We need a magnetic bead separator for one 1000 mL bottle. The purification groups we sell to now split a litre of bead suspension over dozens of small tubes, which takes a morning. They want to put the whole bottle in, wait a few minutes, and draw the clear liquid off down the middle with a long pipette while the beads stay at the wall. Out of the separator the beads must swirl up again. The bead supplier asks for a field gradient of at least 3 T/m everywhere in the litre. Much of this happens in cold rooms without a free socket, so it has to work unpowered, from 4 to 40 °C.

The bottle is fixed: 100 mm across, give or take 1 mm, with 2 mm walls, straight-sided to 178 mm, and 209 mm tall with its cap on. The cap is 98 mm across and 26 mm high. People lift the bottle by it in gloves, so leave 20 mm of free room all round it. The separator must fit a 270 x 270 mm place on a shelf, whichever way it is turned, anything you hold it by included. One person carries it with two hands, bottle in place, so 18 kg at most with a full bottle. If one hand slips, the other hand-hold must take three times the whole loaded weight. Many benches are steel, and it mustn't stick to them with more than 10 N.

Spills will happen. They mustn't reach anything inside that rusts, and they must be easy to rinse out with water and wipe up with 70 % ethanol. We expect to sell about 300 a year. I'd like parts and assembly under 1,500 euros, without big tooling bills up front.

---

**Reaching the far bead**

The litre fills a 96 mm bore to 140 mm above the bottle's foot. The farthest bead sets the design, because it needs 3 T/m too. No socket means permanent magnets.

The simplest layout is a magnet block beside the bottle. I size one generously: a face of 100 x 150 mm, 100 mm thick, 11 kg of neodymium. Treated as a disc of equal area, it gives about 1.5 T/m at the far wall, and an endlessly thick one only 1.9 T/m. It also collects the beads on one side. So the magnets go all round, and the bottle stands in a well.

A ring can make several fields. A two-pole ring gives a uniform field, which pulls beads nowhere. A six-pole ring has no gradient on the axis. A four-pole (quadrupole) ring has zero field on the axis and the same gradient everywhere across the bore, so that is the one. If each magnet's direction turns steadily round the ring (a Halbach ring), the flux closes through the well and the ring itself, and no steel yoke is needed round it.

Wedge-shaped magnets would fill the ring best, but sixteen of them need five different magnetising directions. The cost aim decides here: sixteen identical square bars, all magnetised across two flats, each turned 67.5° from the last. One press tool and one magnetising fixture make them all.

The well is 103 mm, which leaves 1 mm a side round a 101 mm bottle. Outside it come a 2.9 mm liner wall, 0.2 mm of play, about 2.2 mm of cage metal and half the diagonal of a bar in its pocket. That puts the bar centres on a 70 mm radius. Gradient falls with the cube of that radius, so 1 mm more costs 4 %. With 20 mm bars, whose rounded edges leave 381 mm² of section, and 1.43 T remanence:

16 x 1.43 x 0.000381 / (π x 0.07³) = 8.1 T/m.

Bars of 22 mm would leave only 0.8 mm of metal towards the well, and the lead-in of the pocket would break through it.

The formula holds for long bars. At the end of a ring about half is left, so the liquid must not stick out. The bars are 150 mm long and end 4 mm above the 1000 mL level. Bars of 140 mm would end 6 mm below it. The floor lifts the liquid 7.5 mm above their lower ends.

The bars also work against each other. I estimate up to 830 kA/m of reverse field in some of them, so I specify N52H rather than plain N52. They are sintered, ground and nickel plated.

**Caging sixteen bars that push each other**

Each bar is pushed sideways by its neighbours with an estimated 800 N. Glue would have to hold that for years, so I use closed pockets. A single block with 150 mm deep pockets would weigh 5.3 kg and bring the loaded unit to 19.6 kg, over the limit. Four discs, 13.5 mm thick and 32 mm apart, weigh 1.9 kg. Each takes about 200 N per bar.

The discs are milled from 6061 and left bare, since bare aluminium is softer than the bars' nickel. Below the lead-ins, the thinnest wall between pockets is about 4 mm. A bar put in the wrong way round would spoil the field, so the two edges of its north face have a 6 mm radius and the others 3 mm, and the pockets match. A reversed bar stops at the first disc.

Sixteen turned posts, 10 mm in diameter and 154 mm long, pass through the discs and tie the base plate to the top plate. The magnets carry none of the frame's load. Twelve tube spacers on four of the posts set the gaps. A 6 mm sponge ring, squeezed to 4 mm by the top plate, holds bars and discs down.

**Spills, and steel benches**

If the discs themselves formed the well, every spill would run between the magnets. So a turned and anodised aluminium liner butts on both plates, with an O-ring behind each joint. Its floor is part of the base plate and falls 3° to a 12 mm drain, so water poured in rinses it through.

The outside is a sleeve turned from extruded tube, glued to the base and sealed on the top plate by an O-ring. It stops 0.2 mm short of the top plate, so that the top screws clamp the posts and not the sleeve. Each post has a small O-ring round its screw at both ends, and the handle bolts go into blind holes. Without the lower O-rings, water standing under the drum would creep past sixteen screws to the magnets. Their cord is 1 mm and their recesses in the base plate are 0.8 mm deep, so the posts squeeze them by a fifth.

The ring leaks flux at its ends. On a steel bench I estimate a pull of about 170 N from the bare ring. A 4 mm mild steel ring, sunk in the underside, should bring that down to about 5 N. I don't put one on top: it would weaken the gradient at the liquid's surface, where only half is left already.

**Something to hold**

Handles on the sides lose at once. The discs are 196 mm across, and two handles 39 mm deep make 274 mm before there is any skin. So two bridge handles stand on the top plate, either side of the cap, 160 mm apart. The nearest part of a grip is 26 mm from the cap. The outer corners of their feet reach a radius of 116 mm, which sets the plates at 240 mm.

The whole unit with a full bottle is 16.3 kg, or 160 N, so each handle must take 480 N. Pulled straight up and spread over an 80 mm hand, that bends the grip with at most 480 x 80 / 8 = 4,800 N mm. The section is 8 mm deep and 8 to 10 mm wide, with a modulus of about 92 mm³, so the stress is about 52 MPa. Two M8 bolts hold each handle, with 9.5 mm of thread in the plate. If only four of the sixteen M3 top screws shared the 480 N, each would carry 120 N, or 24 MPa on top of its preload.

At 600 handles a year, milling from solid would turn most of each block into chips, and a pressure die costs too much up front. Gravity die casting in A356 suits, with the soles and bolt seats milled. The plates are turned from 6061 blanks, which needs no tooling, and black anodised. The steel ring is laser cut, drilled and zinc plated, with a baked epoxy coat on top, since it gets wet under the drum and would rust once bare zinc was eaten away.

Screws, washers, O-rings, rubber feet and the warning label are bought. The screws are A4 stainless, so that they aren't drawn to the magnets.

**Putting it together**

Sixteen small O-rings are laid in the base plate, then the steel ring and the posts are screwed to it and the feet stuck on. The floor O-ring and liner follow, then discs and spacers, with the discs' index dimples in line. Each bar is pushed down through its four pockets with a screw jig. Then come the sponge, the sleeve, its warning label and the upper post O-rings, and the top plate with its two O-rings. The handles go on last.

**Against the brief**

- Bottle of 100 ± 1 mm: met, with 1 mm a side at the largest.
- 3 T/m everywhere: to be tested. I estimate 4.5 T/m at the liquid's surface and 3.5 T/m at the bottle's floor, so the floor is the tight place.
- Beads at the wall within a few minutes, held there while the liquid is drawn off, and free again outside: to be tested with real beads.
- Unpowered: met.
- 4 to 40 °C: to be tested at 40 °C, where the magnets are weakest against reverse field.
- 270 mm shelf: met, 240 mm with handles.
- 18 kg loaded: met, 16.3 kg.
- 20 mm round the cap: met, 26 mm with the bottle centred and about 23 mm with a 99 mm bottle leaning towards a handle.
- One hand-hold at three times the loaded weight: to be tested with a 480 N pull, straight up and about 30° outward, since the unit tilts when it hangs from one handle.
- Under 10 N on a steel bench: to be tested, estimated at 5 N.
- Spills: the anodised faces and EPDM O-rings stand water and 70 % ethanol, but the seals are to be tested with water. The sleeve and handles are painted, so a paint that stands the ethanol has to be specified, and wiped with it in a test, as has the label. The drain opens under the drum, so rinse it over a sink. Whether that is easy with a 15 kg drum isn't shown, and users have to try it. The test must include water standing under the drum, where the small O-rings under the posts keep it from the magnets. The steel ring there gets wet too, and a screw head can crack its epoxy coat, so the test must also look for rust round the heads.
- 1,500 euros: not costed. Identical bars, turned plates, laser-cut steel and a simple casting die serve it. Low tooling bills aren't shown either: parts, assembly, the bars' press tool and magnetising fixture, and the casting die must all be priced for 300 a year before release.

Some weak spots stay open. The open top keeps a strong field, an estimated 90 mT on the plate and more in the well, so steel tools and people with implants must stay away. A label on the sleeve, 100 x 60 mm, warns of this and gives the distance at which the field falls to 0.5 mT, the usual limit for pacemakers. That distance must be measured before the label is printed. Before release the top also needs a plastic cover for the time between uses, and this need is missed. It has to be measured how far above the plate a steel tool is no longer snatched. That sets the cover's height, and then its fit round the handles has to be worked out. The model doesn't have this cover. The magnets must never pass 80 °C, so the unit can't be autoclaved. It must not be soaked, and bleach would attack the anodising.

design.py (build123d, millimetres) builds the pieces and their assembly, and ends with product, the parts list, where each made piece names the folder of its shop programs. Its other words: bodies: what moves as one, the first standing still; joins: how the copies of a body hold; joints: a tree, each at 0 in the pose drawn; holds_by: the pair that keeps a setting, or hand, or load; loose: taken away before the rest moves; stops: copies that meet at the end of a range; order: each copy with the way it comes from, and how far; show: about six seconds of the product at work; comes_out: pulls right out; prop: only held or worked on; carries: the load of its use; yearly: how many are made in a year; spec: the ratings, loads, sizes and flows of such a product; fills: oil, gas, sand, potting or vacuum in a vessel, not drawn.

FILE: design.py
"""Magnetic bead separator for one 1000 mL bottle: a quadrupole Halbach ring in a closed drum."""
from math import radians, tan

from build123d import *


# Drum
DRUM_D, DRUM_H = 240, 184
RIM_T, RIM_R = 8, 1
BASE_SPIGOT, TOP_SPIGOT, SPIGOT_PLAY = 4, 10, 0.3  # each plate centres the sleeve
BASE_T, TOP_T = RIM_T + BASE_SPIGOT, RIM_T + TOP_SPIGOT
SLEEVE_GAP = 0.2  # under the top plate, so that the screws clamp the posts; an O-ring shuts it
SLEEVE_D, SLEEVE_H = 238, DRUM_H - 2 * RIM_T - SLEEVE_GAP
SLEEVE_BORE, SEAT_D, SEAT_H = 230, 233, TOP_SPIGOT + 1
SPIGOT_D = SEAT_D - SPIGOT_PLAY
LABEL_W, LABEL_H, LABEL_T = 100, 60, 0.2  # on the sleeve, warns of the field
WELL_D, LEAD_IN = 103, 0.6
BREAK = 0.4

# Magnet ring: N52H bars, which bear its 830 kA/m of reverse field; 8 T/m at mid-height
BARS, RING_R = 16, 70
BAR_W, BAR_H, BAR_LEAD = 20, 150, 1
NORTH_R, SOUTH_R = 6, 3  # the north face has the rounder edges, so a bar fits its pocket in one sense only
BAR_STEP = 360 / BARS

# Cage: pocketed discs on posts; each bar lies dry in it, pressed to a wall by its neighbours with 800 N
CARRIERS, CARRIER_D, CARRIER_T, POCKET_W = 4, 196, 13.5, BAR_W + 0.4
INDEX_R, INDEX_D = 92, 4  # the discs are stacked with their dimples in line
CARRIER_STEP = (BAR_H - CARRIER_T) / (CARRIERS - 1)
POST_D, POST_HOLE, POST_H = 10, 10.2, DRUM_H - BASE_T - TOP_T
SPACERS, SPACER_D, SPACER_BORE, SPACER_H = 4, 14, 11, CARRIER_STEP - CARRIER_T
PACKER_D, PACKER_BORE, PACKER_H = 166, 110, 6  # sponge on bars and top disc, squeezed to 4 by the top plate

# Shield: a steel ring sunk in the underside cuts the pull on a steel bench to 5 N. The top has none: there it
# would weaken the gradient at the liquid's surface, and the open well draws steel tools in any case
SHIELD_D, SHIELD_BORE, SHIELD_T, SHIELD_SUNK, SHIELD_PLAY = 226, 84, 4, 1, 1
RECESS_H = SHIELD_T + SHIELD_SUNK

# Well: a tube that butts on both plates, flush with the mouth, over a floor that falls to a drain
SOCKET_D, SOCKET_H, STEP_D, STEP_H, LINER_PLAY = 109, TOP_SPIGOT, 106, 5.7, 0.2
LINER_D, FLOOR_D, CARRIER_BORE = SOCKET_D - LINER_PLAY, STEP_D - LINER_PLAY, SOCKET_D + LINER_PLAY
FLOOR_H, FLOOR_FALL, DRAIN_D = 6, 3, 12
LINER_H = POST_H + SOCKET_H - FLOOR_H + STEP_H

# O-rings, as outside diameter and cord: each is squeezed by a fifth and fills three quarters of its groove
SLEEVE_RING, MOUTH_RING, FLOOR_RING, POST_RING = (SEAT_D, 3), (SOCKET_D + 3, 2), (STEP_D, 2), (7, 1.5)
BASE_RING = 7, 1  # under each post, round its base screw
SQUEEZED, GROOVE_W = 0.8, 1.3  # a groove's depth and width, in cords
RAMP_W, RAMP_H = 0.5, 1.5  # on each edge that passes over an O-ring
RING_Z, FLOOR_RING_Z = TOP_SPIGOT / 2, BASE_T + FLOOR_H - STEP_H / 2

# Screws and feet; the threadlocker on every screw is not drawn
SCREWS, SCREW_R = 16, 90
TOP_M, TOP_L, TOP_CLEAR, TOP_CORE = 3, 25, 3.4, 2.5
SINK_D, SINK_H = 6.2, 1.2
BASE_M, BASE_L, BASE_CLEAR, BASE_CORE = 4, 20, 4.5, 3.3
CSK_D, CSK_SUNK = 9.4, 0.2  # for ISO 10642 M4
TAP_H, DRILL_H = 12, 15
FEET, FOOT_R, FOOT_D, FOOT_H = 4, 102, 20, 3

# Handles
HANDLE_X, BOLT_Y = 80, 62
HANDLE_L, HANDLE_H, HANDLE_W = 146, 39, 20
GRIP_L, GRIP_W, GRIP_T, GRIP_STEP = 82, 8, 8, 2.5
PAD_T, HEEL_Y, TOE_Y, LEG_LEAN = 6, 48, 55, 14
WAIST_Z, WAIST_W = 24, 12.5
ARCH_R, BLEND_R, CORNER_R, EDGE_R, DRAFT = 7, 4, 1, 0.8, 3
BOLT_M, BOLT_L, BOLT_CLEAR, BOLT_CORE, SPOT_D, SPOT_Z = 8, 16, 9, 6.8, 19, 5
BOLT_TAP_H, BOLT_DRILL_H = 11.5, 14  # blind, so that the drum stays shut
WASHER_D, WASHER_BORE, WASHER_T, BOLT_TURN = 18, 8.4, 1.5, 20

# The user's wide-mouth bottle and its cap
BOTTLE_D, SHOULDER_PROUD, CAP_D, CAP_H, CAP_PROUD = 100, 12, 98, 26, 42.5
CAP_RIBS, CAP_RIB_D, CAP_ROOT_R = 96, 3.6, 1
BOTTLE_WALL, BOTTLE_R, CAP_TOP = 2, 8, 3
NECK_D, NECK_ROOT, MOUTH_D, NECK_PITCH, CAP_TURNS = 90, 87, 82, 5, 2  # the bottle maker's thread
SEAL_T, SEAL_SQUEEZE, SEAL_GRIP, LIP_W = 2, 0.25, 0.6, 1
THREAD_L, THREAD_START = NECK_PITCH * CAP_TURNS, 3

# Levels above the bench
Z_BASE = FOOT_H - SHIELD_SUNK
Z_RING = Z_BASE + BASE_T
Z_LID = Z_RING + POST_H
Z_TOP = Z_BASE + DRUM_H
Z_FLOOR = Z_RING + FLOOR_H
Z_BOTTLE = Z_FLOOR - ((WELL_D - BOTTLE_D) / 2 + BOTTLE_R) * tan(radians(FLOOR_FALL))
Z_CAP = Z_TOP + CAP_PROUD - CAP_H
Z_SEAL = Z_CAP + CAP_H - CAP_TOP - SEAL_T
BOTTLE_H, SHOULDER_H = Z_SEAL + SEAL_SQUEEZE - Z_BOTTLE, Z_TOP + SHOULDER_PROUD - Z_BOTTLE
CAP_SKIRT = Z_BOTTLE + BOTTLE_H - THREAD_START - THREAD_L - Z_CAP

# From bar to bar the poles turn three times as far as the place; a bar's +x face is its north pole
BAR_PLACES = [Rot(Z=BAR_STEP * (i + 0.5)) * Pos(RING_R, 0) * Rot(Z=2 * BAR_STEP * i) for i in range(BARS)]
SCREW_PLACES = PolarLocations(SCREW_R, SCREWS).locations
SPACER_PLACES = PolarLocations(SCREW_R, SPACERS).locations
FOOT_PLACES = PolarLocations(FOOT_R, FEET, start_angle=180 / SCREWS).locations
INDEX_PLACE = Rot(Z=180 / SCREWS) * Pos(INDEX_R, 0)
BOLT_PLACES = GridLocations(2 * HANDLE_X, 2 * BOLT_Y, 2, 2).locations
UP = (Align.CENTER, Align.CENTER, Align.MIN)
DOWN = (Align.CENTER, Align.CENTER, Align.MAX)


def rim(part, d, z):
    """The round edges of that diameter at that height."""
    return [e for e in part.edges().filter_by(GeomType.CIRCLE)
            if abs(2 * e.radius - d) < 0.01 and abs(e.arc_center.Z - z) < 0.01]


def near(sketch, *points):
    """The sketch's corners nearest to the points."""
    return [sketch.vertices().sort_by_distance(point)[0] for point in points]


def groove_size(ring):
    """Outer diameter, inner diameter and width of an O-ring's room."""
    outer, cord = ring
    return outer, outer - 2 * SQUEEZED * cord, GROOVE_W * cord


def groove(ring, z):
    outer, inner, width = groove_size(ring)
    with BuildPart(Plane.XY.offset(z), mode=Mode.PRIVATE) as room:
        Cylinder(outer / 2, width)
        Hole(inner / 2)
    return room.part


def ramp(part, d, z):
    """The lead-in for an O-ring, on the edge of that diameter in the end face at that height."""
    end = part.faces().filter_by(Axis.Z).sort_by(lambda face: abs(face.center().Z - z))[0]
    return {"objects": rim(part, d, z), "length": RAMP_W, "length2": RAMP_H, "reference": end}


def make_base_plate():
    top, fall = BASE_T + FLOOR_H, (WELL_D - DRAIN_D) / 2 * tan(radians(FLOOR_FALL))
    with BuildPart() as plate:
        Cylinder(DRUM_D / 2, RIM_T, align=UP)
        Cylinder(SPIGOT_D / 2, BASE_T, align=UP)
        Cylinder(FLOOR_D / 2, top, align=UP)
        Hole(DRAIN_D / 2)
        with Locations((0, 0, top)):
            Cone(DRAIN_D / 2, WELL_D / 2, fall, align=DOWN, mode=Mode.SUBTRACT)
        add(groove(FLOOR_RING, FLOOR_RING_Z), mode=Mode.SUBTRACT)
        fillet(rim(plate, DRUM_D, 0), RIM_R)
        chamfer(rim(plate, DRUM_D, RIM_T) + rim(plate, SPIGOT_D, BASE_T) + rim(plate, FLOOR_D, top), BREAK)
        with BuildSketch():
            Circle((SHIELD_D + SHIELD_PLAY) / 2)
            Circle((SHIELD_BORE - SHIELD_PLAY) / 2, mode=Mode.SUBTRACT)
        extrude(amount=RECESS_H, mode=Mode.SUBTRACT)
        with Locations(SCREW_PLACES):
            Hole(BASE_CLEAR / 2)
        with Locations((0, 0, BASE_T)):
            with Locations(SCREW_PLACES):
                Hole(BASE_RING[0] / 2, SQUEEZED * BASE_RING[1])
    return plate.part


def make_shield():
    with BuildPart() as shield:
        Cylinder(SHIELD_D / 2, SHIELD_T, align=UP)
        Hole(SHIELD_BORE / 2)
        with Locations(Rot(X=180)):
            with Locations(SCREW_PLACES):
                CounterSinkHole(BASE_CLEAR / 2, CSK_D / 2, counter_sink_angle=90)
    return shield.part


def make_top_plate():
    with BuildPart() as plate:
        Cylinder(SPIGOT_D / 2, TOP_SPIGOT, align=UP)
        with Locations((0, 0, TOP_SPIGOT)):
            Cylinder(DRUM_D / 2, RIM_T, align=UP)
        Hole(WELL_D / 2)
        Cylinder(SOCKET_D / 2, SOCKET_H, align=UP, mode=Mode.SUBTRACT)
        add([groove(SLEEVE_RING, RING_Z), groove(MOUTH_RING, RING_Z)], mode=Mode.SUBTRACT)
        fillet(rim(plate, DRUM_D, TOP_T), RIM_R)
        chamfer(rim(plate, WELL_D, TOP_T), LEAD_IN)
        chamfer(rim(plate, DRUM_D, TOP_SPIGOT) + rim(plate, SPIGOT_D, 0) + rim(plate, SOCKET_D, 0), BREAK)
        with Locations((0, 0, TOP_T)):
            with Locations(SCREW_PLACES):
                CounterBoreHole(TOP_CLEAR / 2, SINK_D / 2, SINK_H)
            with Locations(BOLT_PLACES):
                CounterBoreHole(BOLT_CORE / 2, BOLT_M / 2, BOLT_TAP_H, BOLT_DRILL_H)
    return plate.part


def make_sleeve():
    with BuildPart() as sleeve:
        Cylinder(SLEEVE_D / 2, SLEEVE_H, align=UP)
        Hole(SLEEVE_BORE / 2)
        with Locations((0, 0, 0), (0, 0, SLEEVE_H - SEAT_H)):
            Cylinder(SEAT_D / 2, SEAT_H, align=UP, mode=Mode.SUBTRACT)
        for z in (0, SLEEVE_H):
            chamfer(**ramp(sleeve, SEAT_D, z))
    return sleeve.part


def bar_section(width, more=0):
    """A square whose north corners, toward +x, are rounder than the others."""
    with BuildSketch(mode=Mode.PRIVATE) as section:
        Rectangle(width, width)
        fillet(section.vertices().group_by(Axis.X)[0], SOUTH_R + more)
        fillet(section.vertices().group_by(Axis.X)[-1], NORTH_R + more)
    return section.sketch


def make_carrier():
    pocket = bar_section(POCKET_W)
    with BuildPart() as carrier:
        with BuildSketch():
            Circle(CARRIER_D / 2)
            with Locations(BAR_PLACES):
                add(pocket, mode=Mode.SUBTRACT)
        extrude(amount=CARRIER_T)
        mouths = carrier.faces().sort_by(Axis.Z)[-1].inner_wires()
        chamfer(mouths.edges(), BAR_LEAD)
        Hole(CARRIER_BORE / 2)
        with Locations(SCREW_PLACES):
            Hole(POST_HOLE / 2)
        with Locations(Pos(Z=CARRIER_T) * INDEX_PLACE):
            Cone(0, INDEX_D / 2, INDEX_D / 2, align=DOWN, mode=Mode.SUBTRACT)
    return carrier.part


def make_post():
    with BuildPart() as post:
        Cylinder(POST_D / 2, POST_H, align=UP)
        chamfer(rim(post, POST_D, 0) + rim(post, POST_D, POST_H), BREAK)
        with Locations((0, 0, POST_H)):
            CounterBoreHole(TOP_CORE / 2, TOP_M / 2, TAP_H, DRILL_H)
            Hole(POST_RING[0] / 2, SQUEEZED * POST_RING[1])
        with Locations(Rot(X=180)):
            CounterBoreHole(BASE_CORE / 2, BASE_M / 2, TAP_H, DRILL_H)
    return post.part


def make_spacer():
    with BuildPart() as spacer:
        Cylinder(SPACER_D / 2, SPACER_H, align=UP)
        Hole(SPACER_BORE / 2)
    return spacer.part


def make_magnet(stock=0):
    """Stock: what is left on each flat for grinding."""
    section = bar_section(BAR_W + 2 * stock, 4 * stock)
    with BuildPart() as bar:
        with BuildSketch(Plane.XY.offset(-stock)):
            add(section)
        extrude(amount=BAR_H + 2 * stock)
        chamfer(bar.faces().filter_by(Axis.Z).edges(), BAR_LEAD + 2 * stock)
    return bar.part


def make_packer():
    with BuildPart() as packer:
        Cylinder(PACKER_D / 2, PACKER_H, align=UP)
        Hole(PACKER_BORE / 2)
    return packer.part


def make_liner():
    with BuildPart() as liner:
        Cylinder(LINER_D / 2, LINER_H, align=UP)
        Hole(WELL_D / 2)
        Cylinder(STEP_D / 2, STEP_H, align=UP, mode=Mode.SUBTRACT)
        chamfer(**ramp(liner, STEP_D, 0))
        chamfer(**ramp(liner, LINER_D, LINER_H))
    return liner.part


def handle_arch():
    """The finger room under the grip, seen from the side."""
    with BuildSketch() as arch:
        Trapezoid(2 * HEEL_Y, HANDLE_H - GRIP_T, 90 - LEG_LEAN, align=(Align.CENTER, Align.MIN))
        fillet(arch.vertices().group_by(Axis.Y)[-1], ARCH_R)
    return arch.sketch


def handle_casting():
    draft, shoulder_z = tan(radians(DRAFT)), HANDLE_H - GRIP_STEP
    tip, toe = (HANDLE_L / 2 - PAD_T * draft, PAD_T), (TOE_Y, PAD_T)
    shoulder = (TOE_Y - (shoulder_z - PAD_T) * tan(radians(LEG_LEAN)), shoulder_z)
    step, crest = (GRIP_L / 2, shoulder_z), (GRIP_L / 2 - GRIP_STEP * draft, HANDLE_H)
    arch = handle_arch()
    with BuildPart() as handle:
        with BuildSketch(Plane.YZ) as side:
            Polygon((0, 0), (HANDLE_L / 2, 0), tip, toe, shoulder, step, crest, (0, HANDLE_H), align=None)
            fillet(near(side, toe, shoulder), BLEND_R)
            fillet(near(side, tip, step, crest), CORNER_R)
            mirror(about=Plane.YZ)
            add(arch, mode=Mode.SUBTRACT)
        extrude(amount=HANDLE_W, both=True)
        with BuildSketch(Plane.XZ) as front:
            with BuildLine():
                hip = (HANDLE_W / 2 - PAD_T * draft, PAD_T + 1)
                Polyline((GRIP_W / 2, HANDLE_H), (0, HANDLE_H), (0, 0), (HANDLE_W / 2, 0), hip)
                ThreePointArc(hip, (WAIST_W / 2, WAIST_Z), (GRIP_W / 2, HANDLE_H))
            make_face()
            fillet(near(front, hip), BLEND_R)
            mirror(about=Plane.YZ)
        extrude(amount=HANDLE_L, both=True, mode=Mode.INTERSECT)
        flanks = [e for f in handle.faces() if abs(f.normal_at().X) > 0.9 for e in f.edges()]
        fillet([e for e in flanks if flanks.count(e) == 1 and e.center().Z > 0.1], EDGE_R)
    return handle.part


def make_handle():
    casting = handle_casting()
    with BuildPart() as handle:
        add(casting)
        with Locations((0, BOLT_Y, SPOT_Z), (0, -BOLT_Y, SPOT_Z)):
            Hole(BOLT_CLEAR / 2)
            Cylinder(SPOT_D / 2, HANDLE_H, align=UP, mode=Mode.SUBTRACT)
    return handle.part


def make_bottle():
    r, neck_z = BOTTLE_D / 2, BOTTLE_H - THREAD_START
    with BuildPart() as bottle:
        with BuildSketch(Plane.XZ) as wall:
            heel, shoulder = (r, 0), (r, SHOULDER_H)
            inner_heel, inner_shoulder = (r - BOTTLE_WALL, BOTTLE_WALL), (r - BOTTLE_WALL, SHOULDER_H - BOTTLE_WALL)
            Polygon((0, 0), heel, shoulder, (NECK_ROOT / 2, SHOULDER_H + BOTTLE_WALL),
                    (NECK_ROOT / 2, neck_z - THREAD_L), (NECK_D / 2, neck_z - THREAD_L), (NECK_D / 2, neck_z),
                    (NECK_ROOT / 2, neck_z), (MOUTH_D / 2 + LIP_W, BOTTLE_H), (MOUTH_D / 2, BOTTLE_H),
                    (MOUTH_D / 2, SHOULDER_H), inner_shoulder, inner_heel, (0, BOTTLE_WALL), align=None)
            fillet(near(wall, heel), BOTTLE_R)
            fillet(near(wall, inner_heel), BOTTLE_R - BOTTLE_WALL)
            fillet(near(wall, shoulder, inner_shoulder), BOTTLE_WALL)
        revolve()
    return bottle.part


def make_cap():
    with BuildPart() as cap:
        with BuildSketch() as ribs:
            Circle((CAP_D - CAP_RIB_D) / 2)
            with PolarLocations((CAP_D - CAP_RIB_D) / 2, CAP_RIBS):
                Circle(CAP_RIB_D / 2)
            fillet([v for v in ribs.vertices() if Vector(v).length < (CAP_D - CAP_ROOT_R) / 2], CAP_ROOT_R)
        extrude(amount=CAP_H)
        Cylinder(NECK_D / 2, CAP_H - CAP_TOP, align=UP, mode=Mode.SUBTRACT)
        Cylinder(NECK_D / 2 + BREAK, CAP_SKIRT, align=UP, mode=Mode.SUBTRACT)
    return cap.part


def make_cap_seal():
    with BuildPart() as seal:
        Cylinder((NECK_D + SEAL_GRIP) / 2, SEAL_T, align=UP)
    return seal.part


def make_hex_bolt():
    across, head_h = 13, 5.3  # ISO 4017 M8
    with BuildPart() as bolt:
        with BuildSketch():
            RegularPolygon(across / 2, 6, major_radius=False)
        extrude(amount=head_h)
        Cone(across / 2 + head_h * tan(radians(60)), across / 2, head_h, align=UP, mode=Mode.INTERSECT)
        Cylinder(BOLT_M / 2, BOLT_L, align=DOWN)
    return bolt.part


def make_washer():
    with BuildPart() as washer:
        Cylinder(WASHER_D / 2, WASHER_T, align=UP)
        Hole(WASHER_BORE / 2)
        chamfer(rim(washer, WASHER_D, WASHER_T), BREAK)
    return washer.part


def make_top_screw():
    head_d, head_h, key = 5.7, 1.65, 2  # ISO 7380 M3
    with BuildPart() as screw:
        Cylinder(head_d / 2, head_h, align=UP)
        fillet(rim(screw, head_d, head_h), 0.9 * head_h)
        Cylinder(TOP_M / 2, TOP_L, align=DOWN)
        with BuildSketch(Plane.XY.offset(head_h)):
            RegularPolygon(key / 2, 6, major_radius=False)
        extrude(amount=-key / 2, mode=Mode.SUBTRACT)
    return screw.part


def make_base_screw():
    head_d, key = 2.24 * BASE_M, 2.5  # ISO 10642 M4
    with BuildPart() as screw:
        Cone(BASE_M / 2, head_d / 2, (head_d - BASE_M) / 2, align=DOWN)
        Cylinder(BASE_M / 2, BASE_L, align=DOWN)
        with BuildSketch():
            RegularPolygon(key / 2, 6, major_radius=False)
        extrude(amount=-0.6 * key, mode=Mode.SUBTRACT)
    return screw.part


def make_o_ring(outer, cord, radial=True):
    """As fitted: a radial seal is stretched to the middle of its groove's depth."""
    with BuildPart() as ring:
        Torus((outer - (SQUEEZED * cord if radial else cord)) / 2, cord / 2)
    return ring.part


def make_foot():
    with BuildPart() as foot:
        Cone(0.42 * FOOT_D, FOOT_D / 2, FOOT_H, align=DOWN)
    return foot.part


def make_label():
    """As stuck on, bent round the front of the sleeve."""
    with BuildPart() as label:
        Cylinder(SLEEVE_D / 2 + LABEL_T, LABEL_H, align=UP)
        Hole(SLEEVE_D / 2)
        Box(LABEL_W, DRUM_D, DRUM_H, align=(Align.CENTER, Align.MAX, Align.CENTER), mode=Mode.INTERSECT)
    return label.part


if __name__ == "__main__":
    magnet, carrier, post, spacer = make_magnet(), make_carrier(), make_post(), make_spacer()
    handle, foot, post_ring = make_handle(), make_foot(), make_o_ring(*POST_RING, radial=False)
    base_ring = make_o_ring(*BASE_RING, radial=False)
    bolt, washer, top_screw, base_screw = make_hex_bolt(), make_washer(), make_top_screw(), make_base_screw()
    levels = [Z_RING + i * CARRIER_STEP for i in range(CARRIERS)]
    assembly = Compound(children=[
        Location((0, 0, Z_BASE)) * make_base_plate(),  # Base plate
        Location((0, 0, FOOT_H)) * make_shield(),  # Shield
        *[Pos(Z=Z_RING - SQUEEZED * BASE_RING[1] / 2) * place * base_ring for place in SCREW_PLACES],  # Base O-ring
        *[Pos(Z=Z_RING) * place * post for place in SCREW_PLACES],  # Post
        *[Pos(Z=FOOT_H + CSK_SUNK) * place * Rot(X=180) * base_screw for place in SCREW_PLACES],  # Base screw
        *[Pos(Z=FOOT_H) * place * foot for place in FOOT_PLACES],  # Foot
        Location((0, 0, Z_BASE + FLOOR_RING_Z)) * make_o_ring(*FLOOR_RING),  # Floor O-ring
        Location((0, 0, Z_FLOOR - STEP_H)) * make_liner(),  # Liner
        *[Pos(Z=z) * carrier for z in levels],  # Carrier
        *[Pos(Z=z + CARRIER_T) * place * spacer for z in levels[:-1] for place in SPACER_PLACES],  # Spacer
        *[Pos(Z=Z_RING) * place * magnet for place in BAR_PLACES],  # Magnet
        Location((0, 0, Z_RING + BAR_H)) * make_packer(),  # Packer
        Location((0, 0, Z_BASE + RIM_T)) * make_sleeve(),  # Sleeve
        Location((0, 0, Z_BASE + (DRUM_H - LABEL_H) / 2)) * make_label(),  # Label
        *[Pos(Z=Z_LID - SQUEEZED * POST_RING[1] / 2) * place * post_ring for place in SCREW_PLACES],  # Post O-ring
        Location((0, 0, Z_LID + RING_Z)) * make_o_ring(*MOUTH_RING),  # Mouth O-ring
        Location((0, 0, Z_LID + RING_Z)) * make_o_ring(*SLEEVE_RING),  # Sleeve O-ring
        Location((0, 0, Z_LID)) * make_top_plate(),  # Top plate
        *[Pos(Z=Z_TOP - SINK_H) * place * top_screw for place in SCREW_PLACES],  # Top screw
        *[Pos(x, 0, Z_TOP) * handle for x in (-HANDLE_X, HANDLE_X)],  # Handle
        *[Pos(Z=Z_TOP + SPOT_Z) * place * washer for place in BOLT_PLACES],  # Washer
        *[Pos(Z=Z_TOP + SPOT_Z + WASHER_T) * place * Rot(Z=BOLT_TURN) * bolt for place in BOLT_PLACES],  # Handle bolt
        Location((0, 0, Z_BOTTLE)) * make_bottle(),  # Bottle
        Location((0, 0, Z_SEAL)) * make_cap_seal(),  # Cap seal
        Location((0, 0, Z_CAP)) * make_cap(),  # Cap
    ])


def copies(name, count):
    return [f"{name}-{i + 1}" for i in range(count)]


def put(names, way, travel):
    return {"put": names, "from": [0, 0, way], "travel": travel}


def o_ring(outer, cord):
    return {"bought": f"ORING {outer - 2 * cord:g}x{cord}", "material": "rubber EPDM"}


def neck_thread(male, z):
    return [{"male": male, "d": NECK_D, "pitch": NECK_PITCH, "from": [0, 0, z], "to": [0, 0, z + THREAD_L]}]


LIFT, OPEN = round(Z_TOP - Z_BOTTLE + 10), 360 * CAP_TURNS
CAP_GRIP = [CAP_D / 2, 0, Z_CAP + CAP_H / 2]
STAINLESS = {"material": "stainless steel 316", "finish": "stainless steel"}  # A4, not magnetic
BLACK = {"material": "aluminium 6061-T6", "finish": "black anodised"}
BARE = {"material": "aluminium 6061-T6", "finish": "aluminium"}  # softer than the bars' nickel, and sealed in
CAGE = [put(names, 1, LINER_H + 5) for level in range(1, CARRIERS)
        for names in (copies("Spacer", SPACERS * level)[-SPACERS:], [f"Carrier-{level + 1}"])]

product = {
    "name": "Magnetic bead separator for a 1000 mL bottle",
    "yearly": 300,
    "pieces": {
        "Base plate": {"folder": "base_plate", **BLACK},
        "Top plate": {"folder": "top_plate", **BLACK},
        "Sleeve": {"folder": "sleeve", "material": "aluminium 6063-T6", "finish": "#d5d9de paint"},
        "Shield": {"folder": "shield", "material": "mild steel S235", "finish": "black paint"},  # baked epoxy over zinc
        "Carrier": {"folder": "carrier", **BARE},
        "Post": {"folder": "post", **BARE},
        "Spacer": {"folder": "spacer", **BARE},
        "Magnet": {"folder": "magnet", "material": "magnet NdFeB", "finish": "nickel"},  # grade N52H
        "Packer": {"folder": "packer", "material": "foam", "finish": "black rubber"},  # EPDM sponge
        "Liner": {"folder": "liner", "material": "aluminium 6061-T6", "finish": "anodised aluminium"},
        "Handle": {"folder": "handle", "material": "aluminium A356", "finish": "black paint"},
        "Handle bolt": {"bought": f"ISO4017 M{BOLT_M}x{BOLT_L}", **STAINLESS},
        "Washer": {"bought": "plain washer NF E 25-514 M, 8.4 x 18 x 1.5, A4", **STAINLESS},
        "Top screw": {"bought": f"ISO7380 M{TOP_M}x{TOP_L}", **STAINLESS},
        "Base screw": {"bought": f"ISO10642 M{BASE_M}x{BASE_L}", **STAINLESS},
        "Sleeve O-ring": o_ring(*SLEEVE_RING),
        "Mouth O-ring": o_ring(*MOUTH_RING),
        "Floor O-ring": o_ring(*FLOOR_RING),
        "Post O-ring": o_ring(*POST_RING),
        "Base O-ring": o_ring(*BASE_RING),
        "Foot": {"bought": f"FOOT {FOOT_D}x{FOOT_H}"},
        "Label": {"bought": f"laminated warning label {LABEL_W} x {LABEL_H}", "material": "PC",
                  "finish": "#f2c200 plastic"},
        "Bottle": {"bought": "wide-mouth laboratory bottle 1000 mL", "prop": True, "material": "PC", "finish": "clear",
                   "threads": neck_thread(True, BOTTLE_H - THREAD_START - THREAD_L)},
        "Cap": {"bought": "screw cap for the wide-mouth bottle", "prop": True, "material": "PP",
                "finish": "#e2834f plastic", "threads": neck_thread(False, CAP_SKIRT)},
        "Cap seal": {"bought": "silicone liner for the screw cap, 2 thick", "prop": True, "material": "silicone",
                     "finish": "white rubber"},
    },
    "bodies": {"drum": [], "bottle": ["Bottle-1"], "cap": ["Cap-1", "Cap seal-1"]},
    "joins": [*[[name, "Shield-1", "glue"] for name in copies("Foot", FEET)],
              ["Sleeve-1", "Base plate-1", "glue"],  # epoxy all round the spigot, which also seals it
              ["Label-1", "Sleeve-1", "glue"],
              ["Cap seal-1", "Cap-1", "press"]],
    "joints": [
        {"name": "draw", "type": "slide", "on": "drum", "moves": "bottle", "at": [0, 0, Z_BOTTLE],
         "axis": [0, 0, 1], "range": [0, LIFT], "loose": True},
        # after its two turns the cap is off its thread and is lifted away by hand
        {"name": "unscrew", "type": "screw", "on": "bottle", "moves": "cap", "at": [0, 0, Z_CAP],
         "axis": [0, 0, 1], "pitch": NECK_PITCH, "range": [0, OPEN], "comes_out": True,
         "holds_by": ["Cap seal-1", "Bottle-1"]},
    ],
    "stops": [{"joint": "draw", "at": 0, "between": ["Bottle-1", "Base plate-1"]},
              {"joint": "unscrew", "at": 0, "between": ["Cap seal-1", "Bottle-1"]}],
    "order": [
        put(["Base plate-1"], 1, 20),
        put(["Shield-1"], -1, 10),
        put(copies("Base O-ring", SCREWS), 1, 20),
        put(copies("Post", SCREWS), 1, 20),
        put(copies("Base screw", SCREWS), -1, 25),
        put(copies("Foot", FEET), -1, 10),
        put(["Floor O-ring-1"], 1, POST_H),
        put(["Liner-1"], 1, POST_H + 5),
        put(["Carrier-1"], 1, LINER_H + 5),
        *CAGE,
        *[put([name], 1, LINER_H + 5) for name in copies("Magnet", BARS)],  # each pushed home by a screw jig
        put(["Packer-1"], 1, 20),
        put(["Sleeve-1"], 1, LINER_H + 10),
        {"put": ["Label-1"], "from": [0, -1, 0], "travel": 20},
        put(copies("Post O-ring", SCREWS), 1, 20),
        {"group": "lid", "steps": [put(["Top plate-1"], 1, 20), put(["Mouth O-ring-1", "Sleeve O-ring-1"], -1, 10)]},
        put(["@lid"], 1, 20),
        put(copies("Top screw", SCREWS), 1, TOP_L + 5),
        put(copies("Handle", 2), 1, 20),
        put(copies("Washer", 4), 1, 40),
        put(copies("Handle bolt", 4), 1, 40),
        put(["Bottle-1"], 1, LIFT),
        {"group": "closure", "steps": [put(["Cap-1"], 1, 20), put(["Cap seal-1"], -1, CAP_H)]},
        put(["@closure"], 1, CAP_H),
    ],
    "show": [{"move": {"draw": LIFT}, "seconds": 1.5}, {"move": {"draw": 0}, "seconds": 1.5},
             {"move": {"unscrew": OPEN}, "seconds": 1.5}, {"move": {"unscrew": 0}, "seconds": 1.5}],
    "fills": [{"in": "Bottle-1", "of": "water", "litres": 1}],
    "carries": [{"on": ["Base plate-1"], "newtons": 16}],
    "spec": {
        "size": [DRUM_D, DRUM_D, Z_CAP + CAP_H],
        "grams": 16300,
        "mates": [],
        "wetted": ["Bottle-1", "Cap seal-1",  # the rest by spills only
                   "Liner-1", "Top plate-1", "Base plate-1", "Mouth O-ring-1", "Floor O-ring-1"],
        "meets": ["water", "ethanol"],
        "range_c": [4, 40],
        "loads": [{"on": f"Handle-{i + 1}", "newtons": 480, "way": [0, 0, 1], "at": [x, 0, Z_TOP + HANDLE_H - GRIP_T]}
                  for i, x in enumerate((-HANDLE_X, HANDLE_X))],
        "acts": [
            # carried with one hand on each handle; the curve is the sum of both
            {"act": "lift", "mate": "bench", "grip": "Handle-2", "at": [HANDLE_X, 0, Z_TOP + HANDLE_H - GRIP_T / 2],
             "from": 0, "to": 100, "by": ["weight"], "curve": [[0, 0], [1, 150], [100, 150]], "source": "worked"},
            {"act": "lower the bottle into the well", "joint": "draw", "from": LIFT, "to": 0, "grip": "Cap-1",
             "at": CAP_GRIP, "hold": "Base plate-1", "by": [["Bottle-1", "Base plate-1"], "weight"],
             "curve": [[LIFT, -12], [0, -12]], "source": "worked"},
            {"act": "screw cap open", "joint": "unscrew", "from": 0, "to": OPEN, "grip": "Cap-1", "at": CAP_GRIP,
             "hold": "Bottle-1", "by": [["Cap seal-1", "Bottle-1"], ["Cap-1", "Bottle-1"]],
             "curve": [[0, 1600], [9, 800], [18, 40], [OPEN, 30]], "source": "worked"},
            {"act": "draw off the liquid down the axis", "mate": "serological pipette", "from": 0, "to": 200,
             "hold": "Bottle-1", "by": ["the pipette's weight"], "curve": [[0, -0.5], [200, -0.5]], "source": "worked"},
            {"act": "screw cap close", "joint": "unscrew", "from": OPEN, "to": 0, "grip": "Cap-1", "at": CAP_GRIP,
             "hold": "Bottle-1", "by": [["Cap seal-1", "Bottle-1"], ["Cap-1", "Bottle-1"]],
             "curve": [[OPEN, 30], [18, 40], [9, 1400], [0, 2800]], "source": "worked"},
            {"act": "lift the bottle out", "joint": "draw", "from": 0, "to": LIFT, "grip": "Cap-1", "at": CAP_GRIP,
             "hold": "Base plate-1", "by": [["Bottle-1", "Base plate-1"], "weight"],
             "curve": [[0, 12], [LIFT, 12]], "source": "worked"},
        ],
    },
}
